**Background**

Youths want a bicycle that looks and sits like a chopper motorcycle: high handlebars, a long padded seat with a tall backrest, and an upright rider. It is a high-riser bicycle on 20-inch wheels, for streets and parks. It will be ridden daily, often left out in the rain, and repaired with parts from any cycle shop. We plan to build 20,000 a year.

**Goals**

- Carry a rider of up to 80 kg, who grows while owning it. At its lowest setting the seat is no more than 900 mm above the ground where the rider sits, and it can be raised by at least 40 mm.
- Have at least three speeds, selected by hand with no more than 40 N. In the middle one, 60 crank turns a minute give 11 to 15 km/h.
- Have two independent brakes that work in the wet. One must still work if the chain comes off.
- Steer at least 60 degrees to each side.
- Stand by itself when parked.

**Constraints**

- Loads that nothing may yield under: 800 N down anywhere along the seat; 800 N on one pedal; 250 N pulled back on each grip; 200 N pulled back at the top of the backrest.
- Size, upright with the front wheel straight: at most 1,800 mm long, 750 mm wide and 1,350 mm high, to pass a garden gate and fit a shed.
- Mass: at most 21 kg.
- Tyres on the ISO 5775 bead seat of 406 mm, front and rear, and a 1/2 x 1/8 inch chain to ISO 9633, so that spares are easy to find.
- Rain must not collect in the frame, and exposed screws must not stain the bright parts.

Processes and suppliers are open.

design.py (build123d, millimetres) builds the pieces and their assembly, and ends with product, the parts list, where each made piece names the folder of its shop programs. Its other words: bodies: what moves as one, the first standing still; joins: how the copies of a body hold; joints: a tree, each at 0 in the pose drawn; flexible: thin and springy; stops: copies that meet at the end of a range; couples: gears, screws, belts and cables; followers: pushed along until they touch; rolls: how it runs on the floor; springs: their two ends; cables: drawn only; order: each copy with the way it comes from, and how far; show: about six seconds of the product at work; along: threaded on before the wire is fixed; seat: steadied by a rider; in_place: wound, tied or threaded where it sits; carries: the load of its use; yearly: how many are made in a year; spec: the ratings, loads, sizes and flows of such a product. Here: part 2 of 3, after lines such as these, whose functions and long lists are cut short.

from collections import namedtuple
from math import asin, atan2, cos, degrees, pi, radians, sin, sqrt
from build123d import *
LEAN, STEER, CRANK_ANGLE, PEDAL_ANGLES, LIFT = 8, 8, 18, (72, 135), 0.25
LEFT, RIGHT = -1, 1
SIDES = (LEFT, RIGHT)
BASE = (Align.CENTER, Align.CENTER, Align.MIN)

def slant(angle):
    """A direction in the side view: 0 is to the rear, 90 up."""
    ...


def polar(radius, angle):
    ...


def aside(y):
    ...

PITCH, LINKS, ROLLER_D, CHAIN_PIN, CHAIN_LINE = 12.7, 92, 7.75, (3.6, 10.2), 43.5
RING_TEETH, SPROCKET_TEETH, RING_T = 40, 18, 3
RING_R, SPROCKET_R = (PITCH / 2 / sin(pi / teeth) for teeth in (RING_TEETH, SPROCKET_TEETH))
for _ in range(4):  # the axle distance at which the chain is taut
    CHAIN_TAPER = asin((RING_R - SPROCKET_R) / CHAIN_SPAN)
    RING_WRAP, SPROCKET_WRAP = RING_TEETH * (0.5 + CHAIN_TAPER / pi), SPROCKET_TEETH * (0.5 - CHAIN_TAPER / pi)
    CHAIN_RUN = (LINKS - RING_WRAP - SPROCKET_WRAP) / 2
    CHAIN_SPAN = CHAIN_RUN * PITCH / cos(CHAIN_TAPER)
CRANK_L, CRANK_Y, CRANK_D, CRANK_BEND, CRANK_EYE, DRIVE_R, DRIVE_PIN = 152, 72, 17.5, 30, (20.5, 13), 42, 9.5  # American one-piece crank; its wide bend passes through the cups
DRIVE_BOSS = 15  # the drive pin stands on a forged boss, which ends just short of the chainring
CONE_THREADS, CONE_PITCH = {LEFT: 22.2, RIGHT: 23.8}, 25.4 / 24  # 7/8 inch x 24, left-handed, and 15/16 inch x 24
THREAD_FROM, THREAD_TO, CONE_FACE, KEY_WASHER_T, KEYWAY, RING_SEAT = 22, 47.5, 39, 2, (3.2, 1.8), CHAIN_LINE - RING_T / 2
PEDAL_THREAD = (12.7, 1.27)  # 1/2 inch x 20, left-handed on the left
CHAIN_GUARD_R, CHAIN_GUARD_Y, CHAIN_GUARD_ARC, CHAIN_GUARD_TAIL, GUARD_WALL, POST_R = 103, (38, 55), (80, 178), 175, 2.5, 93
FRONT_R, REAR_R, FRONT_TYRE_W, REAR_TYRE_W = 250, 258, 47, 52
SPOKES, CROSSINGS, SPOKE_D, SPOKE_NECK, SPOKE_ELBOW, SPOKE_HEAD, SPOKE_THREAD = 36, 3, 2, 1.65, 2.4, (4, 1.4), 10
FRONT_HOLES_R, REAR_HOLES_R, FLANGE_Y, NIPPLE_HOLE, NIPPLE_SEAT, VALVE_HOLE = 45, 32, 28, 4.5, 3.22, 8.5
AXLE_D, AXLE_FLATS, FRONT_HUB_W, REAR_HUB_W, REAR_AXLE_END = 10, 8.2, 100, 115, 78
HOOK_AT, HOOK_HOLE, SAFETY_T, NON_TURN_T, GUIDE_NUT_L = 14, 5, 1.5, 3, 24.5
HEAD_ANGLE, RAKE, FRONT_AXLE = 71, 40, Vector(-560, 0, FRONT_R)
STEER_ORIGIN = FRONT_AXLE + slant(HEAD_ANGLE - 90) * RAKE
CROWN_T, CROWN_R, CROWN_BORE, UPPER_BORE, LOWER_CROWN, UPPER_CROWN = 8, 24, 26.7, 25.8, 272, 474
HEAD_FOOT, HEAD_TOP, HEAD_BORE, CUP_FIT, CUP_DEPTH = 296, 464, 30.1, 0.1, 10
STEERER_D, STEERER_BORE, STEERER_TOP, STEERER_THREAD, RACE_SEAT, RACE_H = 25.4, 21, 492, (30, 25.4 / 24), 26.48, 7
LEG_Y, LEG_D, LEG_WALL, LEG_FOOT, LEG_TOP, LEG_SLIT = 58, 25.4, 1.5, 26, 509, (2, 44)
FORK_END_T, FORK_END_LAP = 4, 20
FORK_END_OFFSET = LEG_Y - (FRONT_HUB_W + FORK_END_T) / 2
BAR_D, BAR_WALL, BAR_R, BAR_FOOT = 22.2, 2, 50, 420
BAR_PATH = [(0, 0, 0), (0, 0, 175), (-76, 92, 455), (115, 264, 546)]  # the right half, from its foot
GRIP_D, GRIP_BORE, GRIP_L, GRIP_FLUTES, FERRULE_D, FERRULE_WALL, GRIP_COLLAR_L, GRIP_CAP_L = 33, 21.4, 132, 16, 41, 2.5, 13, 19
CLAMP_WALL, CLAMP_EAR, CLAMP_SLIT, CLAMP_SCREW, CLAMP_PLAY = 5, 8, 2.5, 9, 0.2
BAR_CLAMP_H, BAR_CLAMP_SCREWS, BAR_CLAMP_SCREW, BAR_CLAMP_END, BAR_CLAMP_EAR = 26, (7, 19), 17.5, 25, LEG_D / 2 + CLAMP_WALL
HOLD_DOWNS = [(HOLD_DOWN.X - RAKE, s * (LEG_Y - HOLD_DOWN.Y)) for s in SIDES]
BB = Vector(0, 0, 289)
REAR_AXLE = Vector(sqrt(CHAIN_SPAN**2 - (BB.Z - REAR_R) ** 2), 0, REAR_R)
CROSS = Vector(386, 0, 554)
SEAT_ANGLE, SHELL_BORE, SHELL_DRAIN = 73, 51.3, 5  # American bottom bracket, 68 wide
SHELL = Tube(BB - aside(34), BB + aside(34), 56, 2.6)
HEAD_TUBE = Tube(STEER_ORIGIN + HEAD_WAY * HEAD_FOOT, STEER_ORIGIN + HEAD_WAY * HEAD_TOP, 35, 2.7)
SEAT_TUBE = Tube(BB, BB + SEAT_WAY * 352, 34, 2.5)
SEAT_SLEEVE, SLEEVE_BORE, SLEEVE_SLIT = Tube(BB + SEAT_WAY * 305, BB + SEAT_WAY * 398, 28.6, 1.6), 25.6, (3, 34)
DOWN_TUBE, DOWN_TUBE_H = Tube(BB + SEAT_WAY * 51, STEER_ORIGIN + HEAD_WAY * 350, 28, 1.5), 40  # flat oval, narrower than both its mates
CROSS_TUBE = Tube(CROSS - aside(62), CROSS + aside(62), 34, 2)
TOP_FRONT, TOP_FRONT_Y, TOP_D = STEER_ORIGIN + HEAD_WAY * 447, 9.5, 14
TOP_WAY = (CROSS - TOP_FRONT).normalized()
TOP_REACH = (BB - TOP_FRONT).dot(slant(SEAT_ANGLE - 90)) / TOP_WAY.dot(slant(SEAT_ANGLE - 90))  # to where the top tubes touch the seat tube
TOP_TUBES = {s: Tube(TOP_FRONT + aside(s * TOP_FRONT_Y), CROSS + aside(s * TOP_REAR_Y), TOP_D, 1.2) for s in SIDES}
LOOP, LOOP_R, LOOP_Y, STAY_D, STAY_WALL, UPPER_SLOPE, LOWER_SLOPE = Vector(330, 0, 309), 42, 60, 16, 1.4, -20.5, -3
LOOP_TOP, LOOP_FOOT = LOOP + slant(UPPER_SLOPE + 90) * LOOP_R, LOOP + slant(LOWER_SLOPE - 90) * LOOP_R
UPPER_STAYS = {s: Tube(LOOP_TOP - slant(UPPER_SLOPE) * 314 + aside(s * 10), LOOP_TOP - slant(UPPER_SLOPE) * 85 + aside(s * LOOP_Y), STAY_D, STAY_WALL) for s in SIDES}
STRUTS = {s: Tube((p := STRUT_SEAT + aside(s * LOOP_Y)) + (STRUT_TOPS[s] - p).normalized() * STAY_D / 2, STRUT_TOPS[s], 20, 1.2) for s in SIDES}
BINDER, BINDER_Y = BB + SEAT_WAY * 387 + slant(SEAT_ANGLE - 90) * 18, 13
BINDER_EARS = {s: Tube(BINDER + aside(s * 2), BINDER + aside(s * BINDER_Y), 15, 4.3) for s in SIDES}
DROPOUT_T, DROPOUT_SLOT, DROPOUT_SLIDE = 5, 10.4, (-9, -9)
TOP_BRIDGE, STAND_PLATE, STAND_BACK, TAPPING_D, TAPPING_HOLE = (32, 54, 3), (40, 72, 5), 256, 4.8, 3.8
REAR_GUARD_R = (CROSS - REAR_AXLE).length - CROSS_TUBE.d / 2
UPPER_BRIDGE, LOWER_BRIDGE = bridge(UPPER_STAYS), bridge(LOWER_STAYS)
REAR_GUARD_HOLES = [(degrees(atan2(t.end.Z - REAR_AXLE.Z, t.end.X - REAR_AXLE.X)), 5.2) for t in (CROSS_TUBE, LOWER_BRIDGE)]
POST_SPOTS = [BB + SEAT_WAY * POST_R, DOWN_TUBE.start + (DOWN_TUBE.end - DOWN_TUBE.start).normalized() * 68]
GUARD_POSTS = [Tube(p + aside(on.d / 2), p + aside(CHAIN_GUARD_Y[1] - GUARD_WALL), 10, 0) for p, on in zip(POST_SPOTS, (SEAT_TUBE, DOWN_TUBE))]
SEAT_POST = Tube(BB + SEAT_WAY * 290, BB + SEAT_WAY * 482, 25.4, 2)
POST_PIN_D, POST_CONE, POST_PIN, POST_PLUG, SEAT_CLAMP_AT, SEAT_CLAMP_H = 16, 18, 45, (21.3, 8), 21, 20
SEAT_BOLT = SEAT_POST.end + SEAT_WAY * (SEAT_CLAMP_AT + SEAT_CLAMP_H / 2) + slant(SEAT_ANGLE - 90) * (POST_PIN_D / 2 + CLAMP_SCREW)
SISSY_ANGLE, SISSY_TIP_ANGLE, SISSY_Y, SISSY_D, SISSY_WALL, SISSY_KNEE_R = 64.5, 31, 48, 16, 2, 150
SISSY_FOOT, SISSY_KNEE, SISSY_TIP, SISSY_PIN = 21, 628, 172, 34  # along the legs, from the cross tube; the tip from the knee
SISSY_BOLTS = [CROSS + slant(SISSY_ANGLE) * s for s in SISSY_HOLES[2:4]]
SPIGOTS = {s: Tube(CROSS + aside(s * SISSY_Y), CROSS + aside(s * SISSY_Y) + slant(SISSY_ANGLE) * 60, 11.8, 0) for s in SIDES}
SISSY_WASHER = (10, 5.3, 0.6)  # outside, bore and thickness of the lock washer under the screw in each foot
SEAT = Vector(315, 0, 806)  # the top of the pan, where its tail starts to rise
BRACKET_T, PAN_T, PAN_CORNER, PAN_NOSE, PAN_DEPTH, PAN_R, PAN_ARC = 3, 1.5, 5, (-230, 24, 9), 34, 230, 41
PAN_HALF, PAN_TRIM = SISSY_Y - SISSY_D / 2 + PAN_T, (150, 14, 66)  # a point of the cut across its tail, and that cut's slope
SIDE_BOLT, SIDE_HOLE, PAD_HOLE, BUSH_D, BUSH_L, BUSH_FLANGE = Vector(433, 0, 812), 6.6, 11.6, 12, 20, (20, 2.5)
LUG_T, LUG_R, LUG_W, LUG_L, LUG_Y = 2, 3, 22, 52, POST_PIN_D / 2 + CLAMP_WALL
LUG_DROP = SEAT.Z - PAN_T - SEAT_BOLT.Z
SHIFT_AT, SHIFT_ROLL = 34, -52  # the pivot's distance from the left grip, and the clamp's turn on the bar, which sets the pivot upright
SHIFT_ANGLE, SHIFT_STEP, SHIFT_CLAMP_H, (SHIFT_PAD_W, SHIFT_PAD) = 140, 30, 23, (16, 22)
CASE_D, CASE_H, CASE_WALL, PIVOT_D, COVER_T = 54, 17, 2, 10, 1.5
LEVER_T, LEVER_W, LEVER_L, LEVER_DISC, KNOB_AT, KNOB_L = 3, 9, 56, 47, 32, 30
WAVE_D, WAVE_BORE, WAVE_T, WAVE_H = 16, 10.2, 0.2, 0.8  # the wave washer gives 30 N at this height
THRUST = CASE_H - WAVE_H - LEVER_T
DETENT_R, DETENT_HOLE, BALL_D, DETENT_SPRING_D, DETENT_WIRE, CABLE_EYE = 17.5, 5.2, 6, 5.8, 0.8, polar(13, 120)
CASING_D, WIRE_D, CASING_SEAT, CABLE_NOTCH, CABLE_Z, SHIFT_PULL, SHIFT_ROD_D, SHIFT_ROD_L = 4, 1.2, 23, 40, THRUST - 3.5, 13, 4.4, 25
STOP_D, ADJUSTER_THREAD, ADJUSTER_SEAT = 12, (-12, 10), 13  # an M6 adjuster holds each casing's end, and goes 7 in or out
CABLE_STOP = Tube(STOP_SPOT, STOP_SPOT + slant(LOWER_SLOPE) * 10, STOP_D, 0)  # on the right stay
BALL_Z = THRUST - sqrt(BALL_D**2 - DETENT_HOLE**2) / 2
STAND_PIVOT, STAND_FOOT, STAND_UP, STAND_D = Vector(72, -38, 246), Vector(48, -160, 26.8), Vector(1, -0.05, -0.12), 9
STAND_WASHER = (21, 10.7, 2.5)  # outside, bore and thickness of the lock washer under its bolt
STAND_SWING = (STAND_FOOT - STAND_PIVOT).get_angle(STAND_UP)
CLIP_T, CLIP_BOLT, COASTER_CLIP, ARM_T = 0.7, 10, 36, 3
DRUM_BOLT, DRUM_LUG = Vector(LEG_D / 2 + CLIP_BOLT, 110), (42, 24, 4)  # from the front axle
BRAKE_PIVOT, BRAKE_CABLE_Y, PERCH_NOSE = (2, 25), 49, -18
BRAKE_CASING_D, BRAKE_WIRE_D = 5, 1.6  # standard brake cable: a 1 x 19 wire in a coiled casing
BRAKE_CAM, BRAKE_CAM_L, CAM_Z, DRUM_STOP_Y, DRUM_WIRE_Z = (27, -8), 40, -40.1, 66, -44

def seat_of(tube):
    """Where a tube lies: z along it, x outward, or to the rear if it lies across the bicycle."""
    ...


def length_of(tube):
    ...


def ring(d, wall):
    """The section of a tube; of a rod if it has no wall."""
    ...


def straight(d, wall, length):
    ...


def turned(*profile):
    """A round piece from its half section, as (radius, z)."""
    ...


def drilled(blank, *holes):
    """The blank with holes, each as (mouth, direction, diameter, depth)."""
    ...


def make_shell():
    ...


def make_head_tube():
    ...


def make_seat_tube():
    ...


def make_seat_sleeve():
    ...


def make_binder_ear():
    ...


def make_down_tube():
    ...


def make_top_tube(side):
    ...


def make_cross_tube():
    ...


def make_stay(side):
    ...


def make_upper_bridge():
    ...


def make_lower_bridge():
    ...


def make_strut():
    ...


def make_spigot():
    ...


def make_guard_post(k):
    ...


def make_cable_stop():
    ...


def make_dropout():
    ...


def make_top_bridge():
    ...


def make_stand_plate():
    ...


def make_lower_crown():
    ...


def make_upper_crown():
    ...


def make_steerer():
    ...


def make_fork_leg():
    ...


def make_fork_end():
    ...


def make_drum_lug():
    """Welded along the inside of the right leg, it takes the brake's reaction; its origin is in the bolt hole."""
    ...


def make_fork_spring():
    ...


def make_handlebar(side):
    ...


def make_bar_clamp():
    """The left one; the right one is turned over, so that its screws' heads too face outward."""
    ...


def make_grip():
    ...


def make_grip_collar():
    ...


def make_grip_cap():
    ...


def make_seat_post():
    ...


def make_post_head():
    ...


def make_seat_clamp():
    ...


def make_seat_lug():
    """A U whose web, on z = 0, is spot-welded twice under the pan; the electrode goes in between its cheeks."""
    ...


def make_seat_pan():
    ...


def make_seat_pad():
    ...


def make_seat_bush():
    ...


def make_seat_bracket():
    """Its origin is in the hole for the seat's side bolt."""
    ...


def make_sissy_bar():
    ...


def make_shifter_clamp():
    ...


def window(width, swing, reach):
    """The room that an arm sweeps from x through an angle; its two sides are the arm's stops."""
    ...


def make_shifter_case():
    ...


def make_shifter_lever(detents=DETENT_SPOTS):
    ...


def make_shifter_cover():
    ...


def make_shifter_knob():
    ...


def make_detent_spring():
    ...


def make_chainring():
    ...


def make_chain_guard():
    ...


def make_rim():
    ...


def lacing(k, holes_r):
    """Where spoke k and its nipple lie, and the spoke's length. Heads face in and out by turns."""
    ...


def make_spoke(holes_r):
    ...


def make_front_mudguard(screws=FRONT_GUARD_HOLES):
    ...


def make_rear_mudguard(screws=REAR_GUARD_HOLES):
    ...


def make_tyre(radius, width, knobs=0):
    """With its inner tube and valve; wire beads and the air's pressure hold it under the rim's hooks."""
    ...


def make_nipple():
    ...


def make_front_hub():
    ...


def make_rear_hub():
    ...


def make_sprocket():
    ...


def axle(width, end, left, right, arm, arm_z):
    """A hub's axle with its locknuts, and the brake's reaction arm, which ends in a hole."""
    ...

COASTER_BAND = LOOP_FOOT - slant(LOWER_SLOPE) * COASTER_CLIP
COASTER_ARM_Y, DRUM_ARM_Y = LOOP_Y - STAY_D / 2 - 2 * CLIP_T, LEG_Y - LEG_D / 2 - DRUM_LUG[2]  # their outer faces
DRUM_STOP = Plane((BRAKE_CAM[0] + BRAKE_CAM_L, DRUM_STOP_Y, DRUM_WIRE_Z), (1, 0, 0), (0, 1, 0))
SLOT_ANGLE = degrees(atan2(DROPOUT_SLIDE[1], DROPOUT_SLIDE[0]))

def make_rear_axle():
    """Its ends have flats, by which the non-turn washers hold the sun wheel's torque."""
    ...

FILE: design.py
def make_non_turn_washer():
    """It fits the axle's flats, and its tab lies in the dropout's slot."""
    with BuildPart() as part:
        with BuildSketch():
            add(ring(23, 11.4 - AXLE_D / 2))
            with GridLocations(0, AXLE_FLATS + 2.1, 1, 2):
                Rectangle(AXLE_D, 2)
        extrude(amount=NON_TURN_T)
        with Locations((AXLE_D / 2 + 0.5, 0)):
            Box(4.5, DROPOUT_SLOT - 0.2, DROPOUT_T - 1, align=(Align.MIN, Align.CENTER, Align.MAX))
    return part.part

def make_safety_washer():
    """Its hook lies in the fork end's hole, and keeps the wheel in if a nut comes loose."""
    with BuildPart() as part:
        with BuildSketch():
            Circle(10)
            Rectangle(HOOK_AT + SAFETY_T / 2, HOOK_HOLE - 1, align=(Align.MIN, Align.CENTER))
            Circle(AXLE_D / 2 + 0.25, mode=Mode.SUBTRACT)
        extrude(amount=SAFETY_T)
        with Locations((HOOK_AT, 0)):
            Box(SAFETY_T, HOOK_HOLE - 1, FORK_END_T - 0.5, align=(Align.CENTER, Align.CENTER, Align.MAX))
    return part.part


def make_guide_nut():
    """The hub's right axle nut: the toggle chain runs round its mouth."""
    with BuildPart() as part:
        add(turned((AXLE_D / 2, 0), (7.5, 0), (7.5, GUIDE_NUT_L), (2.5, GUIDE_NUT_L), (2.5, 16), (AXLE_D / 2, 16)))
        fillet(part.edges().group_by(Axis.Z)[-1].sort_by(SortBy.LENGTH)[0], 4.5)
        add(make_nut(AXLE_D, 16, 8.4))
    return part.part


def make_cable_adjuster():
    """Its lock nut stands on z = 0; the brake casing, or the shift casing's ferrule, ends in its head."""
    (tip, neck), seat = ADJUSTER_THREAD, BRAKE_CASING_D / 2 + 0.1
    return turned((1, tip), (3, tip), (3, 0), (5, 0), (5, 3), (3, 3), (3, neck), (4.5, neck), (4.5, neck + 9), (seat, neck + 9), (seat, ADJUSTER_SEAT), (1, ADJUSTER_SEAT))


def make_shift_rod():
    """It slides in the hollow axle: its toggle chain draws it out, and the hub's spring draws it back"""
    return straight(SHIFT_ROD_D, 0, SHIFT_ROD_L)


def make_front_axle():
    with BuildPart() as part:
        add(axle(FRONT_HUB_W, 70, 38.1, -35.1, DRUM_BOLT, -DRUM_ARM_Y))
        add(turned((0, -35.1), (41, -35.1), (41, -38), (0, -38)))  # backing plate
        with Locations(BRAKE_CAM):
            Hole(3.05)
        with Locations((DRUM_STOP.origin.X, DRUM_STOP_Y, -DRUM_ARM_Y)):  # a branch of the arm carries the casing's stop
            Box(54, 10, ARM_T, align=(Align.MAX, Align.MAX, Align.MIN))
        with Locations(DRUM_STOP):
            Cylinder(STOP_D / 2, 10, align=(Align.CENTER, Align.CENTER, Align.MAX))
            Hole(3, 12)
    return part.part


def make_brake_cam():
    """Its lever ends in a pinch bolt for the wire."""
    with BuildPart() as part:
        with BuildSketch():
            SlotCenterPoint((BRAKE_CAM_L / 2, 0), (0, 0), 10)
        extrude(amount=2)
        Cylinder(3, 4.9, align=BASE)
        with BuildSketch(), Locations((BRAKE_CAM_L, 0)):
            RegularPolygon(4, 6, major_radius=False)
        extrude(amount=-7)
    return drilled(part.part, ((BRAKE_CAM_L, -5, DRUM_WIRE_Z - CAM_Z), (0, 1, 0), BRAKE_WIRE_D + 0.4, 10))


def make_arm_clip(d):
    """A band round a tube, with both ends on one side of it."""
    r = d / 2
    with BuildPart() as part:
        with BuildSketch():
            Circle(r + CLIP_T)
            with Locations((0, r)):
                Rectangle(r + CLIP_BOLT + 7, 2 * CLIP_T, align=(Align.MIN, Align.MIN))
            Circle(r, mode=Mode.SUBTRACT)
            with Locations((2, r + CLIP_T)):
                Rectangle(3 * r + CLIP_BOLT, 0.04, align=(Align.MIN, Align.CENTER), mode=Mode.SUBTRACT)
        extrude(amount=7, both=True)
    return drilled(part.part, ((r + CLIP_BOLT, r - 1, 0), (0, 1, 0), 6.5, 5))


def chain_pins():
    """From the top of the chainring, forward round it and back over the sprocket; about the crank axle, in the side view."""
    rear = Vector(REAR_AXLE.X, REAR_AXLE.Z - BB.Z)
    line, taper = degrees(atan2(rear.Y, rear.X)), degrees(CHAIN_TAPER)
    top, bottom = line + 90 - taper, line - 90 + taper
    pins = []
    for k in range(LINKS):
        s = k + (CRANK_ANGLE - top) * RING_TEETH / 360 % 1
        if s < RING_WRAP:
            pins.append(polar(RING_R, top + s * 360 / RING_TEETH))
        elif (s := s - RING_WRAP) < CHAIN_RUN:
            pins.append(polar(RING_R, bottom) + polar(s * PITCH, bottom + 90))
        elif (s := s - CHAIN_RUN) < SPROCKET_WRAP:
            pins.append(rear + polar(SPROCKET_R, bottom + s * 360 / SPROCKET_TEETH))
        else:
            pins.append(rear + polar(SPROCKET_R, top) + polar((s - SPROCKET_WRAP) * PITCH, top + 90))
    return pins


def make_chain():
    pins = chain_pins()
    links = [Location((p + q) / 2, degrees(atan2(q.Y - p.Y, q.X - p.X))) for p, q in zip(pins, pins[1:] + pins[:1])]
    with BuildPart() as part:
        with BuildSketch(Plane.XY.offset(1.7)):
            with Locations(*pins):
                Circle(4.2)
            with Locations(*links):
                Rectangle(PITCH, 5.6)
        extrude(amount=2)
        mirror(about=Plane.XY)
        with Locations(*pins):
            Cylinder(ROLLER_D / 2, 3.4)
            Cylinder(CHAIN_PIN[0] / 2, CHAIN_PIN[1])
    return part.part


def make_head_cup(bore, flange, height):
    """A pressed bearing cup with its balls; its flange stands on z = 0."""
    r = (HEAD_BORE + CUP_FIT) / 2
    return turned((bore / 2, -CUP_DEPTH), (r, -CUP_DEPTH), (r, 0), (flange / 2 - 1, 0), (flange / 2, 1), (flange / 2, height), (bore / 2, height))

def crank_arm():
    """x along the arm, z outward from the middle of the bicycle; the cones pass over its eye."""
    eye_d, eye_t = CRANK_EYE
    flat = degrees(asin(eye_t / eye_d))
    with BuildPart() as part:
        with BuildSketch(Plane.XY.offset(CRANK_Y - CRANK_BEND)):
            Circle(CRANK_D / 2)
        revolve(axis=Axis((CRANK_BEND, 0, CRANK_Y - CRANK_BEND), (0, 1, 0)), revolution_arc=90)
        for x, d in ((CRANK_BEND, CRANK_D), (CRANK_L - 7, eye_t - 1)):
            with BuildSketch(Plane.YZ.offset(x)), Locations((0, CRANK_Y)):
                Circle(d / 2)
        loft()
        with Locations((CRANK_L, 0, CRANK_Y)):
            Sphere(eye_d / 2, arc_size1=-flat, arc_size2=flat)
            Hole(PEDAL_THREAD[0] / 2, eye_t)
    return part.part


def make_crank():
    """One forging: x along the right arm, z to the right."""
    left, right, end, collar = CONE_THREADS[LEFT] / 2, CONE_THREADS[RIGHT] / 2, THREAD_TO, RING_SEAT + RING_T
    with BuildPart() as part:
        add(turned((0, -end), (left, -end), (left, -THREAD_FROM), (CRANK_D / 2, 6 - THREAD_FROM), (CRANK_D / 2, THREAD_FROM - 6), (right, THREAD_FROM),
                   (right, collar), (17, collar), (17, end), (0, end)))
        with Locations((0, left, -end)):
            Box(KEYWAY[0], 2 * KEYWAY[1], 2 * (end - CONE_FACE + 5), mode=Mode.SUBTRACT)
        add([crank_arm(), Rot(Y=180) * crank_arm()])
        with Locations((DRIVE_R, 0, RING_SEAT - 1)):  # the pin that drives the chainring
            Cylinder(DRIVE_PIN / 2, CRANK_Y - RING_SEAT, align=BASE)
        with Locations((DRIVE_R, 0, collar + 0.5)):
            Cylinder(DRIVE_BOSS / 2, CRANK_Y - collar - 0.5, align=BASE)
    return part.part


def make_crank_cup():
    r = (SHELL_BORE + CUP_FIT) / 2
    return turned((19, -CUP_DEPTH), (r, -CUP_DEPTH), (r, 0), (27.5, 0), (27.5, 1.5), (25, 1.5), (24, 0.5), (24, -4), (19, -9))


def make_crank_cone(side, face):
    """With its ball cage and dust cap; two slots take the spanner."""
    r, top = CONE_THREADS[side] / 2, face - length_of(SHELL) / 2
    with BuildPart() as part:
        add(turned((r, -8.95), (18.95, -8.95), (23.95, -3.95), (23.95, 1.5), (21, top), (r, top)))
        with Locations((0, 0, top)), GridLocations(0, 42, 1, 2):
            Box(4, 7, 5, mode=Mode.SUBTRACT)
    return part.part


def make_key_washer():
    """Its tongue lies in the crank's keyway, so that the locknut can't turn the cone."""
    r = CONE_THREADS[LEFT] / 2
    with BuildPart() as part:
        with BuildSketch():
            add(ring(33, 16.4 - r))
            with Locations((0, r)):
                Rectangle(KEYWAY[0] - 0.2, 2 * KEYWAY[1] - 0.4)
        extrude(amount=KEY_WASHER_T)
    return part.part


def make_pedal_spindle():
    return turned((0, -13), (PEDAL_THREAD[0] / 2, -13), (PEDAL_THREAD[0] / 2, 0), (9, 0), (9, 8), (5, 8), (5, 88), (0, 88))


def make_pedal_body():
    with BuildPart() as part:
        with BuildSketch(Plane.XY.offset(8.1), Plane.XY.offset(90)):
            RectangleRounded(68, 22, 6)
        extrude(amount=3)
        with Locations((0, 0, 8.1)):
            Cylinder(9, 82, align=BASE)
        with Locations((0, 0, 93)):
            Sphere(12, arc_size1=0, align=None)
        with Locations((-33, 0, 50), (33, 0, 50)):
            Box(2, 20, 80)
            Box(2, 12, 44, mode=Mode.SUBTRACT)
        Cylinder(5.05, 88.1, align=BASE, mode=Mode.SUBTRACT)
    return part.part


def make_pedal_treads():
    with BuildPart() as part:
        with BuildSketch(Plane.XY.offset(11.1)), GridLocations(47, 0, 2, 1):
            RectangleRounded(17, 24, 3)
        extrude(amount=78.9)
    return part.part


def make_reflectors():
    with BuildPart() as part:
        with Locations((0, 0, 50)), GridLocations(66.5, 0, 2, 1):
            Box(2.5, 12, 44)
    return part.part


def make_brake_perch():
    """x along the bar, y away from it."""
    with BuildPart() as part:
        Cylinder(15, 14, rotation=(0, 90, 0))
        with BuildSketch():
            Polygon((-7, 10), (7, 10), (8, 34), (-6, 55), (PERCH_NOSE, 55), (PERCH_NOSE, 43), align=None)
        extrude(amount=7, both=True)
        with BuildSketch():
            Polygon((-6, 16.5), (12, 16.5), (12, 60), (-6, 60), align=None)
        extrude(amount=4.1, both=True, mode=Mode.SUBTRACT)
        with Locations(BRAKE_PIVOT):
            Cylinder(2.5, 14)
        Cylinder(BAR_D / 2, 40, rotation=(0, 90, 0), mode=Mode.SUBTRACT)
    return drilled(part.part, ((PERCH_NOSE, BRAKE_CABLE_Y, 0), (1, 0, 0), 6, 14))


def make_brake_lever():
    """About its pivot."""
    with BuildPart() as part:
        with BuildSketch():
            with BuildLine():
                FilletPolyline((-5, -6), (5, -6), (14, 16), (52, 25), (85, 43), (82, 49), (49, 32), (-5, 28), radius=2, close=True)
            make_face()
            Circle(2.55, mode=Mode.SUBTRACT)
        extrude(amount=4, both=True)
        with Locations((84, 46)):
            Sphere(6)
    return part.part


STAND_SEAT = Plane(LOOP_FOOT - slant(LOWER_SLOPE) * STAND_BACK + slant(LOWER_SLOPE - 90) * (STAY_D / 2 + STAND_PLATE[2]), slant(LOWER_SLOPE), slant(LOWER_SLOPE + 90))
STAND_HINGE = Plane(STAND_PIVOT, STAND_FOOT - STAND_PIVOT, (STAND_FOOT - STAND_PIVOT).cross(STAND_UP))


def make_stand_body():
    """Its spring, which holds the leg against either stop, lies inside."""
    with BuildPart() as part:
        with Locations(STAND_HINGE.location.inverse() * STAND_SEAT.location * Pos(Y=-10)):
            Box(34, 52, 16, align=(Align.CENTER, Align.CENTER, Align.MAX))
        add(turned((0, -26), (16, -26), (20, -6), (20, 5), (0, 5)))
        with BuildSketch(Plane.XY.offset(-STAND_D / 2 - 0.1)):
            Circle(10.1)
            add(window(STAND_D, STAND_SWING, 60))
        extrude(amount=20, mode=Mode.SUBTRACT)
        Cylinder(5.05, 40, mode=Mode.SUBTRACT)
        with Locations(STAND_HINGE.location.inverse() * STAND_SEAT.location):
            Cylinder(5, 32, mode=Mode.SUBTRACT)
    return part.part


def make_stand_leg():
    length = (STAND_FOOT - STAND_PIVOT).length
    with BuildPart() as part:
        add(turned((0, -19), (5, -19), (5, -STAND_D / 2), (10, -STAND_D / 2), (10, STAND_D / 2 + 0.5), (0, STAND_D / 2 + 0.5)))
        with BuildSketch():
            SlotCenterPoint((length / 2, 0), (0, 0), STAND_D)
            split(bisect_by=Plane.XZ)
        revolve(axis=Axis.X)
    return part.part


def make_screw(d, length, head_d, head_h, dome=0.6):
    with BuildPart() as part:
        Cylinder(head_d / 2, head_h, align=BASE)
        fillet(part.edges().sort_by(Axis.Z)[-1], dome * head_h)
        Cylinder(d / 2, length, align=(Align.CENTER, Align.CENTER, Align.MAX))
        with BuildSketch(Plane.XY.offset(head_h)):
            RegularPolygon(0.35 * d, 6)
        extrude(amount=-0.6 * head_h, mode=Mode.SUBTRACT)
    return part.part


def make_nut(d, flats, height, shank=0):
    """A hexagon nut; with a shank, a hexagon bolt."""
    with BuildPart() as part:
        with BuildSketch():
            RegularPolygon(flats / 2, 6, major_radius=False)
        extrude(amount=height)
        add(turned((0, 0), (flats, 0), (0.6 * flats, height - 0.06 * flats), (flats / 2 - 0.1, height), (0, height)), mode=Mode.INTERSECT)
        if shank:
            Cylinder(d / 2, shank, align=(Align.CENTER, Align.CENTER, Align.MAX))
        else:
            Hole(d / 2)
    return part.part


def make_lock_nut(d, flats, height, top):
    with BuildPart() as part:
        add(make_nut(d, flats, height))
        add(turned((d / 2, height), (0.47 * flats, height), (0.4 * flats, top), (d / 2, top)))
    return part.part


def make_lock_washer(d, bore, thickness):
    return straight(d, (d - bore) / 2, thickness)


def make_head_locknut():
    with BuildPart() as part:
        add(make_nut(STEERER_D, 32, 11))
        add(turned((0, 11), (15, 11), (14.5, 13), (8, 14.5), (0, 15)))
    return part.part


def make_tube_plug():
    """Its ribs are drawn as they sit, bent to the cross tube's bore."""
    r = CROSS_TUBE.d / 2 - CROSS_TUBE.wall
    with BuildPart() as part:
        add(turned((r - 2.8, -13), (r - 1.2, -13), (r - 1.2, 0), (CROSS_TUBE.d / 2, 0), (CROSS_TUBE.d / 2, 4), (0, 4), (0, 0), (r - 2.8, 0)))
        fillet(part.edges().sort_by(Axis.Z)[-1], 1.6)
        with Locations(*[(0, 0, -2.8 * k) for k in range(1, 5)]):
            add(straight(2 * r, 1.2, 0.9))
    return part.part


def make_wave_washer():
    waves = [Edge.make_spline([polar(d / 2, a) + (0, 0, (WAVE_H - WAVE_T) / 2 * (1 + cos(radians(3 * a)))) for a in range(0, 360, 10)], periodic=True) for d in (WAVE_BORE, WAVE_D)]
    with BuildPart() as part:
        extrude(Face.make_surface_from_curves(*waves), WAVE_T, dir=(0, 0, 1))
    return part.part


def make_ball():
    with BuildPart() as part:
        Sphere(BALL_D / 2)
    return part.part


# ---- Places

BIKE = Pos(Z=LIFT) * Rot(X=LEAN)
SIDE_VIEW = Rot(X=90)  # x to the rear, y up, z to the left
FORK = BIKE * Pos(STEER_ORIGIN) * Rot(Y=90 - HEAD_ANGLE) * Rot(Z=STEER)
FRONT_HUB = FORK * Pos(X=-RAKE) * SIDE_VIEW
REAR_HUB = BIKE * Pos(REAR_AXLE) * SIDE_VIEW
CRANK_AXLE = BIKE * Pos(BB) * SIDE_VIEW
FRONT_WHEEL, REAR_WHEEL = FRONT_HUB * Rot(Z=202), REAR_HUB * Rot(Z=-43)
LEGS = {s: FORK * Pos(-RAKE, s * LEG_Y) for s in SIDES}
BAR_CLAMPS = {s: LEGS[s] * Pos(Z=UPPER_CROWN + CROWN_T + BAR_CLAMP_H / 2) * Rot(X=180 * (s == RIGHT)) * Pos(Z=-BAR_CLAMP_H / 2) for s in SIDES}
SISSY = BIKE * Pos(CROSS) * Rot(Y=90 - SISSY_ANGLE)
STAND = BIKE * STAND_HINGE.location
STAND_BOLT = BIKE * STAND_SEAT.offset(STAND_PLATE[2]).location


def on(tube):
    return BIKE * seat_of(tube).location


def outward(spot, side, y, angle=0):
    """A place y to one side of the bicycle's middle, with z pointing out to that side."""
    return BIKE * Plane(spot + aside(side * y), slant(angle), aside(side)).location


def flat_at(spot, y):
    """For a plate drawn in the side view, whose right face is at y."""
    return BIKE * Pos(spot + aside(y)) * SIDE_VIEW


def bar_end(side):
    """z along the grip, from its outer end; y forward and down."""
    corner, end = (Vector(x, side * y, z) for x, y, z in BAR_PATH[2:])
    return LEGS[side] * Pos(Z=BAR_FOOT) * Plane(end, (end - corner).cross(Vector(0.9, 0, 1)), end - corner).location


SISSY_SCREWS = [outward(CROSS + slant(SISSY_ANGLE) * SISSY_PIN, s, SISSY_Y + SISSY_D / 2) for s in SIDES]
CRANKS = {s: outward(BB, s, 0, CRANK_ANGLE + 180 * (s == RIGHT)) for s in SIDES}
PEDALS = {s: CRANKS[s] * Pos(CRANK_L, 0, CRANK_Y + CRANK_EYE[1] / 2) * Rot(Z=angle) for s, angle in zip(SIDES, PEDAL_ANGLES)}
PERCH = bar_end(RIGHT) * Pos(Z=-GRIP_L - 13) * Rot(Y=-90)
SHIFTER_CLAMP = bar_end(LEFT) * Pos(Z=SHIFT_CLAMP_H / 2 - SHIFT_AT - GRIP_L) * Rot(X=180) * Rot(Z=SHIFT_ROLL)
SHIFTER = SHIFTER_CLAMP * Plane(Vector(0, SHIFT_PAD, SHIFT_CLAMP_H / 2), slant(SHIFT_ANGLE), aside(1)).location
COASTER = BIKE * Plane(COASTER_BAND - aside(LOOP_Y), slant(LOWER_SLOPE - 90), slant(LOWER_SLOPE)).location
COASTER_SCREW = COASTER * Pos(STAY_D / 2 + CLIP_BOLT, STAY_D / 2) * SIDE_VIEW
DRUM_SCREW = FRONT_HUB * Pos(DRUM_BOLT.X, DRUM_BOLT.Y, -DRUM_ARM_Y) * Rot(X=180)
ADJUSTERS = [PERCH * Pos(PERCH_NOSE, BRAKE_CABLE_Y) * Rot(Y=-90), FRONT_HUB * DRUM_STOP.location, on(CABLE_STOP) * Rot(X=180)]
FRONT_GUARD_SEAT = FORK * Pos(-RAKE, 0, LOWER_CROWN - GUARD_WALL - 0.12) * Rot(X=180)
GUARD_SEATS = [REAR_HUB * Rot(Z=angle) * Pos(X=REAR_GUARD_R - GUARD_WALL - 0.03) * Rot(Y=-90) for angle, d in REAR_GUARD_HOLES]
FRONT_ENDS, REAR_ENDS = ([hub * Rot(Z=tab) * flip * Pos(Z=y) for flip in (Rot(), Rot(X=180))] for hub, tab, y in (
    (FRONT_HUB, 90, FRONT_HUB_W / 2 + FORK_END_T), (REAR_HUB, SLOT_ANGLE, REAR_HUB_W / 2 + DROPOUT_T)))
SHIFT_ROD = REAR_HUB * Pos(Z=1 - REAR_AXLE_END) * Rot(X=180)
SPROCKET_PIN = chain_pins()[round(RING_WRAP + CHAIN_RUN) + 2] - Vector(REAR_AXLE.X, REAR_AXLE.Z - BB.Z)

if __name__ == "__main__":
    ear, strut, spigot, dropout, leg, fork_end, spring = make_binder_ear(), make_strut(), make_spigot(), make_dropout(), make_fork_leg(), make_fork_end(), make_fork_spring()
    bar_clamp, grip, collar, cap, bush, bracket = make_bar_clamp(), make_grip(), make_grip_collar(), make_grip_cap(), make_seat_bush(), make_seat_bracket()
    rim, nipple, front_spoke, rear_spoke = make_rim(), make_nipple(), make_spoke(FRONT_HOLES_R), make_spoke(REAR_HOLES_R)
    crank_cup, pedal, pedal_spindle, treads, reflectors = make_crank_cup(), make_pedal_body(), make_pedal_spindle(), make_pedal_treads(), make_reflectors()
    m5x12, m6x16, m5x30, m6x12, m6x35 = make_screw(5, 12, 9.5, 2.75), make_screw(6, 16, 10, 6, 0.1), make_screw(5, 30, 9.5, 2.75), make_screw(6, 12, 10.5, 3.3), make_screw(6, 35, 10.5, 3.3)
    m5_nut, m6_nut, axle_nut, tapping = make_lock_nut(5, 8, 4.7, 6.2), make_lock_nut(6, 10, 5.2, 7), make_nut(AXLE_D, 16, 8.4), make_screw(TAPPING_D, 9.5, 9.1, 3.9)
    safety_washer, non_turn_washer, serrated_washer, adjuster = make_safety_washer(), make_non_turn_washer(), make_lock_washer(*SISSY_WASHER), make_cable_adjuster()
    tube_plug = make_tube_plug()
    assembly = Compound(children=[
        on(SHELL) * make_shell(),  # Shell-1
        on(HEAD_TUBE) * make_head_tube(),  # Head tube-1
        on(SEAT_TUBE) * make_seat_tube(),  # Seat tube-1
        on(SEAT_SLEEVE) * make_seat_sleeve(),  # Seat sleeve-1
        *[on(BINDER_EARS[s]) * ear for s in SIDES],  # Binder ear
        on(DOWN_TUBE) * make_down_tube(),  # Down tube-1
        on(TOP_TUBES[LEFT]) * make_top_tube(LEFT),  # Left top tube-1
        on(TOP_TUBES[RIGHT]) * make_top_tube(RIGHT),  # Right top tube-1
        on(CROSS_TUBE) * make_cross_tube(),  # Cross tube-1
        on(UPPER_STAYS[LEFT]) * make_stay(LEFT),  # Left stay-1
        on(UPPER_STAYS[RIGHT]) * make_stay(RIGHT),  # Right stay-1
        on(UPPER_BRIDGE) * make_upper_bridge(),  # Upper bridge-1
        on(LOWER_BRIDGE) * make_lower_bridge(),  # Lower bridge-1
        *[on(STRUTS[s]) * strut for s in SIDES],  # Strut
        *[on(SPIGOTS[s]) * spigot for s in SIDES],  # Spigot
        on(GUARD_POSTS[0]) * make_guard_post(0),  # Rear guard post-1
        on(GUARD_POSTS[1]) * make_guard_post(1),  # Front guard post-1
        on(CABLE_STOP) * make_cable_stop(),  # Cable stop-1
        *[flat_at(REAR_AXLE, s * LOOP_Y + DROPOUT_T / 2) * dropout for s in SIDES],  # Dropout

        BIKE * Plane(TOP_FRONT + TOP_WAY * (TOP_REACH + 42), TOP_WAY, TOP_WAY.cross(aside(1))).offset(TOP_D / 2).location * make_top_bridge(),  # Top bridge-1
        BIKE * STAND_SEAT.location * make_stand_plate(),  # Stand plate-1
        FORK * Pos(Z=LOWER_CROWN) * make_lower_crown(),  # Lower crown-1
        FORK * Pos(Z=LOWER_CROWN) * make_steerer(),  # Steerer-1
        *[LEGS[s] * Pos(Z=LEG_FOOT) * Rot(Z=180 * (s == LEFT)) * leg for s in SIDES],  # Fork leg
        *[FRONT_HUB * Pos(Z=-s * (LEG_Y - FORK_END_OFFSET) - FORK_END_T / 2) * fork_end for s in SIDES],  # Fork end
        DRUM_SCREW * make_drum_lug(),  # Drum lug-1
        *[LEGS[s] * Pos(Z=LOWER_CROWN + CROWN_T) * spring for s in SIDES],  # Fork spring
        FORK * Pos(Z=UPPER_CROWN) * make_upper_crown(),  # Upper crown-1
        on(HEAD_TUBE) * Rot(X=180) * make_head_cup(27, 44, 8.95),  # Lower head cup-1
        FORK * Pos(Z=LOWER_CROWN + CROWN_T) * straight(42, 7.8, RACE_H),  # Crown race-1
        on(HEAD_TUBE) * Pos(Z=length_of(HEAD_TUBE)) * make_head_cup(25.6, 38, 3.95),  # Upper head cup-1
        FORK * Pos(Z=UPPER_CROWN - 6) * make_nut(STEERER_D, 34, 6),  # Adjusting race-1
        FORK * Pos(Z=UPPER_CROWN + CROWN_T) * make_head_locknut(),  # Head locknut-1
        LEGS[LEFT] * Pos(Z=BAR_FOOT) * make_handlebar(LEFT),  # Left handlebar-1
        LEGS[RIGHT] * Pos(Z=BAR_FOOT) * make_handlebar(RIGHT),  # Right handlebar-1
        *[BAR_CLAMPS[s] * bar_clamp for s in SIDES],  # Bar clamp
        *[bar_end(s) * Pos(Z=-GRIP_L) * grip for s in SIDES],  # Grip
        *[bar_end(s) * Pos(Z=-GRIP_L) * collar for s in SIDES],  # Grip collar
        *[bar_end(s) * Rot(X=180) * cap for s in SIDES],  # Grip cap
        PERCH * make_brake_perch(),  # Brake perch-1
        PERCH * Pos(*BRAKE_PIVOT) * make_brake_lever(),  # Brake lever-1
        on(SEAT_POST) * make_seat_post(),  # Seat post-1
        on(SEAT_POST) * Pos(Z=length_of(SEAT_POST)) * make_post_head(),  # Post head-1
        on(SEAT_POST) * Pos(Z=length_of(SEAT_POST) + SEAT_CLAMP_AT) * Rot(Z=-90) * make_seat_clamp(),  # Seat clamp-1
        outward(BINDER, LEFT, BINDER_Y) * m6x35,  # Long screw
        outward(BINDER, RIGHT, BINDER_Y) * m6_nut,  # Nut M6
        BIKE * Pos(SEAT) * make_seat_pan(),  # Seat pan-1
        BIKE * Pos(SEAT) * make_seat_pad(),  # Seat pad-1
        BIKE * Pos(SEAT_BOLT) * Pos(Z=LUG_DROP) * Rot(X=180) * make_seat_lug(),  # Seat lug-1
        outward(SEAT_BOLT, LEFT, LUG_Y + LUG_T) * make_nut(8, 13, 5.3, shank=40),  # Seat bolt-1
        outward(SEAT_BOLT, RIGHT, LUG_Y + LUG_T) * make_lock_nut(8, 13, 6.8, 9.2),  # Seat nut-1
        SISSY * make_sissy_bar(),  # Sissy bar-1
        *[place * serrated_washer for place in SISSY_SCREWS],  # Serrated lock washer
        *[place * Pos(Z=SISSY_WASHER[2]) * m5x12 for place in SISSY_SCREWS],  # Short screw
        *[flat_at(SIDE_BOLT, s * (PAN_HALF - PAN_T - BRACKET_T / 2) + BRACKET_T / 2) * bracket for s in SIDES],  # Seat bracket
        *[outward(p, s, SISSY_Y + SISSY_D / 2) * m5x30 for s in SIDES for p in SISSY_BOLTS],  # Bracket screw
        *[outward(p, -s, PAN_T + BRACKET_T - PAN_HALF) * m5_nut for s in SIDES for p in SISSY_BOLTS],  # Nut M5
        *[outward(SIDE_BOLT, s, PAN_HALF) * bush for s in SIDES],  # Seat bush
        *[outward(SIDE_BOLT, s, PAN_HALF + BUSH_L + BUSH_FLANGE[1]) * m6x35 for s in SIDES],  # Long screw
        *[outward(SIDE_BOLT, -s, PAN_T + BRACKET_T - PAN_HALF) * m6_nut for s in SIDES],  # Nut M6
        *[BAR_CLAMPS[s] * Pos(BAR_CLAMP_SCREW, -BAR_CLAMP_EAR, z) * SIDE_VIEW * m6x35 for s in SIDES for z in BAR_CLAMP_SCREWS],  # Long screw
        *[FORK * Pos(x, y, UPPER_CROWN + CROWN_T + BAR_CLAMP_H) * m6x35 for x, y in HOLD_DOWNS],  # Long screw
        *[outward(CROSS, s, length_of(CROSS_TUBE) / 2) * tube_plug for s in SIDES],  # Tube plug
        SHIFTER_CLAMP * make_shifter_clamp(),  # Shifter clamp-1
        SHIFTER_CLAMP * Pos(BAR_D / 2 + CLAMP_SCREW, -CLAMP_EAR, SHIFT_CLAMP_H / 2) * SIDE_VIEW * m6x16,  # Clamp screw
        SHIFTER * make_shifter_case(),  # Shifter case-1
        SHIFTER * Pos(-DETENT_R, 0, 1) * make_detent_spring(),  # Detent spring-1
        SHIFTER * Pos(-DETENT_R, 0, BALL_Z) * make_ball(),  # Detent ball-1
        SHIFTER * Pos(Z=THRUST) * make_shifter_lever(),  # Shifter lever-1
        SHIFTER * Pos(KNOB_AT, 0, THRUST + LEVER_T / 2) * Rot(Y=90) * Rot(Z=90) * make_shifter_knob(),  # Shifter knob-1
        SHIFTER * Pos(Z=THRUST + LEVER_T) * make_wave_washer(),  # Wave washer-1
        SHIFTER * Pos(Z=CASE_H) * make_shifter_cover(),  # Shifter cover-1
        SHIFTER * Pos(Z=CASE_H + COVER_T) * make_screw(6, 25, 10.5, 3.3),  # Pivot screw-1
        *[outward(BB, s, length_of(SHELL) / 2) * crank_cup for s in SIDES],  # Crank cup
        CRANKS[RIGHT] * make_crank(),  # Crank-1
        CRANKS[RIGHT] * Pos(Z=RING_SEAT) * make_chainring(),  # Chainring-1
        CRANKS[RIGHT] * Pos(Z=length_of(SHELL) / 2) * make_crank_cone(RIGHT, RING_SEAT),  # Fixed cone-1
        CRANKS[LEFT] * Pos(Z=length_of(SHELL) / 2) * make_crank_cone(LEFT, CONE_FACE),  # Adjusting cone-1
        CRANKS[LEFT] * Pos(Z=CONE_FACE) * make_key_washer(),  # Key washer-1
        CRANKS[LEFT] * Pos(Z=CONE_FACE + KEY_WASHER_T) * make_nut(CONE_THREADS[LEFT], 30, 6),  # Crank locknut-1
        PEDALS[LEFT] * pedal_spindle,  # Left pedal spindle-1
        PEDALS[RIGHT] * pedal_spindle,  # Right pedal spindle-1
        *[PEDALS[s] * pedal for s in SIDES],  # Pedal
        *[PEDALS[s] * treads for s in SIDES],  # Pedal treads
        *[PEDALS[s] * reflectors for s in SIDES],  # Reflectors
        CRANK_AXLE * Pos(Z=-CHAIN_LINE) * make_chain(),  # Chain-1
        CRANK_AXLE * make_chain_guard(),  # Chain guard-1
        *[outward(p, RIGHT, CHAIN_GUARD_Y[1]) * m5x12 for p in POST_SPOTS],  # Short screw
        FRONT_HUB * make_front_axle(),  # Front axle-1
        FRONT_HUB * Pos(*BRAKE_CAM, CAM_Z) * make_brake_cam(),  # Brake cam-1
        FRONT_WHEEL * make_front_hub(),  # Front hub-1
        REAR_HUB * make_rear_axle(),  # Rear axle-1
        SHIFT_ROD * Pos(Z=-SHIFT_ROD_L) * make_shift_rod(),  # Shift rod-1
        REAR_WHEEL * make_rear_hub(),  # Rear hub-1
        REAR_HUB * Pos(Z=-RING_SEAT - RING_T) * Rot(Z=degrees(atan2(SPROCKET_PIN.Y, SPROCKET_PIN.X))) * make_sprocket(),  # Sprocket-1
        *[wheel * rim for wheel in (FRONT_WHEEL, REAR_WHEEL)],  # Rim
        *[FRONT_WHEEL * lacing(k, FRONT_HOLES_R)[0] * front_spoke for k in range(SPOKES)],  # Front spoke
        *[REAR_WHEEL * lacing(k, REAR_HOLES_R)[0] * rear_spoke for k in range(SPOKES)],  # Rear spoke
        *[wheel * lacing(k, r)[1] * nipple for wheel, r in ((FRONT_WHEEL, FRONT_HOLES_R), (REAR_WHEEL, REAR_HOLES_R)) for k in range(SPOKES)],  # Nipple
        FRONT_WHEEL * make_tyre(FRONT_R, FRONT_TYRE_W),  # Front tyre-1
        REAR_WHEEL * make_tyre(REAR_R, REAR_TYRE_W, knobs=56),  # Rear tyre-1
        *[place * safety_washer for place in FRONT_ENDS],  # Safety washer
        *[place * non_turn_washer for place in REAR_ENDS],  # Non-turn washer
        *[place * Pos(Z=SAFETY_T) * axle_nut for place in FRONT_ENDS],  # Axle nut
        REAR_ENDS[0] * Pos(Z=NON_TURN_T) * axle_nut,  # Axle nut
        REAR_ENDS[1] * Pos(Z=NON_TURN_T) * make_guide_nut(),  # Guide nut-1
        COASTER * make_arm_clip(STAY_D),  # Coaster clip-1
        COASTER_SCREW * m6x12,  # Screw M6
        COASTER_SCREW * Pos(Z=-2 * CLIP_T - ARM_T) * Rot(X=180) * m6_nut,  # Nut M6
        DRUM_SCREW * Pos(Z=DRUM_LUG[2]) * m6x16,  # Clamp screw
        DRUM_SCREW * Pos(Z=-ARM_T) * Rot(X=180) * m6_nut,  # Nut M6
        *[place * adjuster for place in ADJUSTERS],  # Cable adjuster
        FRONT_HUB * Rot(Z=90 - HEAD_ANGLE) * make_front_mudguard(),  # Front mudguard-1
        FRONT_GUARD_SEAT * straight(18, 5.8, 1.6),  # Large washer-1
        FRONT_GUARD_SEAT * Pos(Z=1.6) * m6x12,  # Screw M6
        REAR_HUB * make_rear_mudguard(),  # Rear mudguard-1
        *[place * tapping for place in GUARD_SEATS],  # Mudguard screw
        STAND * make_stand_body(),  # Stand body-1
        STAND * make_stand_leg(),  # Stand leg-1
        STAND_BOLT * make_lock_washer(*STAND_WASHER),  # Wedge lock washer-1
        STAND_BOLT * Pos(Z=STAND_WASHER[2]) * make_nut(10, 16, 6.4, shank=25),  # Stand bolt-1
    ])


# ---- The product

def point(place, *at):
    return list((place * Pos(*at or (0, 0, 0))).position)


def way(place, *along):
    return list(Vector(point(place, *along)) - place.position)


def hinge(name, on_body, place, **more):
    return {"name": name, "type": "hinge", "on": on_body, "moves": name, "at": point(place), "axis": way(place, 0, 0, 1), **more}


def put(copies, place, *along, travel=60):
    return {"put": copies.split(", "), "from": way(place, *along), "travel": travel}


def numbered(name, *numbers):
    return [f"{name}-{n}" for n in numbers]


def made(material, finish, *names, **more):
    return {name: {"folder": name.lower().replace(" ", "_"), "material": material, "finish": finish, **more} for name in names}


def unit(title, **parts):
    """The parts of one bought unit, each as (material, finish, grams, threads)."""
    return {name.replace("_", " "): {"bought": title, "material": p[0], "finish": p[1], "grams": p[2], **({"threads": list(p[3:])} if p[3:] else {})} for name, p in parts.items()}


def thread(male, d, pitch, start, end, hand=RIGHT):
    start, end = (p if isinstance(p, list) else [0, 0, p] for p in (start, end))
    return {"male": male, "d": d, "pitch": pitch, "from": start, "to": end, "left": hand == LEFT}


def wheel_steps(end, place, holes_r, rim, first_nipple, hub):
    spokes = [put(f"{end} spoke-{k + 1}", place * lacing(k, holes_r)[0], 0, 0, -1, travel=10) for k in range(SPOKES)]
    nipples = [put(f"Nipple-{first_nipple + k}", place * lacing(k, holes_r)[1], 0, 0, 1, travel=30) for k in range(SPOKES)]
    return [{"put": hub}, *spokes, put(rim, place, 0, 0, 1, travel=120), *nipples, put(f"{end} tyre-1", place, 0, 0, 1, travel=120)]


def run(body, *spots):
    """A stretch of cable on one body, through spots given as (place, point, direction)."""
    return [[body, point(place, *at), way(place, *along)] for place, at, along in spots]


def pedal_parts(n):
    return [f"Pedal-{n}", f"Pedal treads-{n}", f"Reflectors-{n}"]


GREEN, TUBE_STEEL = "#12714a paint", "structural steel S355"

STAYS, TOPS = ["Left stay-1", "Right stay-1"], ["Left top tube-1", "Right top tube-1"]
PAIRS = list(zip((1, 2), SIDES, ("Left", "Right")))
NOTCH = SHIFTER * Pos(Z=CABLE_Z) * Rot(Z=CABLE_NOTCH)
SHIFT_CASING = [  # it crosses the steering axis, so that turning the bars hardly pulls at it
    *run("steering", (NOTCH, (CASING_SEAT, 0, 0), (1, 0, 0)), (NOTCH, (CASE_D / 2 + 3, 0, 0), (1, 0, 0)), (FORK, (-75, -95, 860), (0.2, 0.8, -1)), (FORK, (0, 0, 680), (0.2, 0.1, -1))),
    *run("frame", (BIKE, (-240, 34, 690), (0.15, 0, -1)), (BIKE, (-226, 30, 600), (0.15, 0, -1)), (BIKE, (-135, 20, 440), (0.9, 0, -1)),
         (BIKE, (-30, 23, 345), (1, 0, -0.55)), (BIKE, (140, 41, 291), (1, 0.25, -0.1)), (BIKE, (215, 66, 277), (1, 0.25, -0.15)),
         (ADJUSTERS[2], (0, 0, ADJUSTER_SEAT + 8), (0, 0, -1)), (ADJUSTERS[2], (0, 0, ADJUSTER_SEAT), (0, 0, -1)))]
TOGGLE_CHAIN = [*run("frame", (SHIFT_ROD, (-45, 0, 7.5), (1, 0, 0.2)), (SHIFT_ROD, (-7, 0, 14.8), (1, 0, 0.1)), (SHIFT_ROD, (-0.7, 0, 8), (0, 0, -1))), *run("shift rod", (SHIFT_ROD, (0, 0, 0), (0, 0, -1)))]
BRAKE_CASING = run("steering", (ADJUSTERS[0], (0, 0, ADJUSTER_SEAT), (0, 0, 1)), (ADJUSTERS[0], (0, 0, ADJUSTER_SEAT + 8), (0, 0, 1)), (FORK, (-95, 135, 770), (0, -0.45, -1)),
                   (FORK, (-72, 45, 520), (0, -0.1, -1)), (FORK, (-72, 50, 290), (0, 0.3, -1)), (FORK, (-35, 78, 205), (1, 0, -1)),
                   (ADJUSTERS[1], (0, 0, ADJUSTER_SEAT + 8), (0, 0, -1)), (ADJUSTERS[1], (0, 0, ADJUSTER_SEAT), (0, 0, -1)))
DRUM_CAM = FRONT_HUB * Pos(*BRAKE_CAM, DRUM_WIRE_Z)
STEER_LOCK, BRAKE_PULL, BRAKE_RATIO, STAND_UP_AT = 92, 30, (BRAKE_CABLE_Y - BRAKE_PIVOT[1]) / BRAKE_CAM_L, round(STAND_SWING, 1)

product = {
    "name": "High-riser bicycle",
    "yearly": 20000,
    "pieces": {
        **made(TUBE_STEEL, GREEN, "Shell", "Head tube", "Seat tube", "Seat sleeve", "Binder ear", "Down tube", "Left top tube", "Right top tube", "Cross tube", "Left stay", "Right stay",
               "Upper bridge", "Lower bridge", "Strut", "Rear guard post", "Front guard post", "Cable stop", "Dropout", "Top bridge", "Stand plate",
               "Lower crown", "Upper crown", "Steerer", "Fork leg", "Fork end", "Drum lug"),
        **made("cold-heading steel C10C", GREEN, "Spigot"),
        **made(TUBE_STEEL, "chrome", "Left handlebar", "Right handlebar", "Seat post", "Sissy bar"),
        **made("cold-heading steel C10C", "chrome", "Post head", "Seat bush"),
        **made("stainless steel 304", "stainless steel", "Fork spring", "Detent spring"),
        **made("stainless steel 304", "stainless steel", "Front spoke", "Rear spoke", flexible=True),
        **made("aluminium 6063-T6", "aluminium", "Rim"),
        **made("aluminium 6061-T6", "polished aluminium", "Bar clamp", "Seat clamp", "Shifter clamp"),
        **made("zinc", "chrome", "Grip collar", "Grip cap", "Shifter case"),
        **made("rubber EPDM", "black rubber", "Grip"),
        **made("foam", "#232326 plastic", "Seat pad"),
        **made("structural steel S355", "zinc steel", "Seat pan", "Seat lug"),  # cold-forming strip, S355MC
        **made("mild steel S235", "zinc steel", "Seat bracket"),
        **made("steel DC01", "chrome", "Shifter cover"),
        **made("steel C45", "zinc steel", "Chainring", "Shifter lever"),
        **made("melamine", "#efe6cf plastic", "Shifter knob"),
        **made("PP", "#1b1b20 plastic", "Front mudguard", "Rear mudguard", "Chain guard"),
        **unit("lower headset bearing, 1 inch, 30.2 / 26.4", Lower_head_cup=("steel", "chrome", 40), Crown_race=("steel", "chrome", 20)),
        **unit("upper headset bearing, 1 inch x 24, 30.2", Upper_head_cup=("steel", "chrome", 35), Adjusting_race=("steel", "chrome", 20, thread(False, STEERER_D, STEERER_THREAD[1], 0, 6))),
        **unit("headset locknut, 1 inch x 24", Head_locknut=("steel", "chrome", 25, thread(False, STEERER_D, STEERER_THREAD[1], 0, 11))),
        **unit("one-piece crank, 152 mm, American type, 24 threads an inch", Crank=(
            "steel", "chrome", 780, *[thread(True, CONE_THREADS[s], CONE_PITCH, s * THREAD_FROM, end, s) for s, end in ((LEFT, -THREAD_TO), (RIGHT, RING_SEAT))],
            *[thread(False, *PEDAL_THREAD, *[[s * CRANK_L, 0, s * (CRANK_Y + t * CRANK_EYE[1] / 2)] for t in (1, -1)], s) for s in SIDES])),
        **unit("cup-and-cone bearing set for a one-piece crank, 51.3 shell", Crank_cup=("steel", "chrome", 46), Fixed_cone=("steel", "blackened steel", 75, thread(False, CONE_THREADS[RIGHT], CONE_PITCH, -8.5, 8)),
               Adjusting_cone=("steel", "blackened steel", 65, thread(False, CONE_THREADS[LEFT], CONE_PITCH, -8.5, 5, LEFT))),
        **unit("keyed washer for a one-piece crank, 7/8 inch", Key_washer=("steel", "zinc steel", 7)),
        **unit("crank locknut 7/8 inch x 24, left-hand", Crank_locknut=("steel", "chrome", 18, thread(False, CONE_THREADS[LEFT], CONE_PITCH, 0, 6, LEFT))),
        **unit("pair of block pedals with reflectors, 1/2 inch x 20, left- and right-hand", Left_pedal_spindle=("steel", "chrome", 70, thread(True, *PEDAL_THREAD, 0, -13, LEFT)),
               Right_pedal_spindle=("steel", "chrome", 70, thread(True, *PEDAL_THREAD, 0, -13)), Pedal=("steel", "chrome", 110),
               Pedal_treads=("rubber", "black rubber", 60), Reflectors=("acrylic", "#f09a10 plastic", 3)),
        **unit("bicycle chain 1/2 x 1/8 inch, 92 links", Chain=("steel", "blackened steel", 330)),
        **unit("front hub with 70 mm drum brake, 36 holes", Front_hub=("aluminium", "aluminium", 400), Brake_cam=("steel", "zinc steel", 11),
               Front_axle=("steel", "zinc steel", 330, thread(True, AXLE_D, 1, 50, 70), thread(True, AXLE_D, 1, -50, -70), thread(False, 6, 1, *[point(DRUM_STOP.location, 0, 0, z) for z in (0, -10)]))),
        **unit("three-speed hub with coaster brake, 36 holes, 18 teeth, with toggle chain", Rear_hub=("steel", "chrome", 750), Sprocket=("steel", "blackened steel", 60), Shift_rod=("steel", "zinc steel", 3),
               Rear_axle=("steel", "zinc steel", 230, thread(True, AXLE_D, 1, 58, REAR_AXLE_END), thread(True, AXLE_D, 1, -58, -REAR_AXLE_END))),
        **unit("guide nut M10 x 1 for a gear hub's toggle chain", Guide_nut=("steel", "chrome", 24, thread(False, AXLE_D, 1, 0, 16))),
        "Non-turn washer": {"bought": "non-turn washer for a gear hub, 8.2 flats, 10.4 slot", "material": "steel", "finish": "zinc steel", "grams": 9},
        **unit("hooked safety washer for a 10 mm front axle", Safety_washer=("steel", "zinc steel", 3)),
        **unit("cable adjuster M6 with knurled lock nut", Cable_adjuster=("brass", "nickel", 9, thread(True, 6, 1, 0, ADJUSTER_THREAD[0]))),
        **unit("tyre 47-406 with inner tube and rim tape, 4 bar", Front_tyre=("rubber", "#262628 rubber", 650)),
        **unit("knobbly tyre 52-406 with inner tube and rim tape, 4 bar", Rear_tyre=("rubber", "#262628 rubber", 800)),
        **unit("spoke nipple, 2 mm", Nipple=("brass", "nickel", 1, thread(False, SPOKE_D, 0.45, 0, -10))),
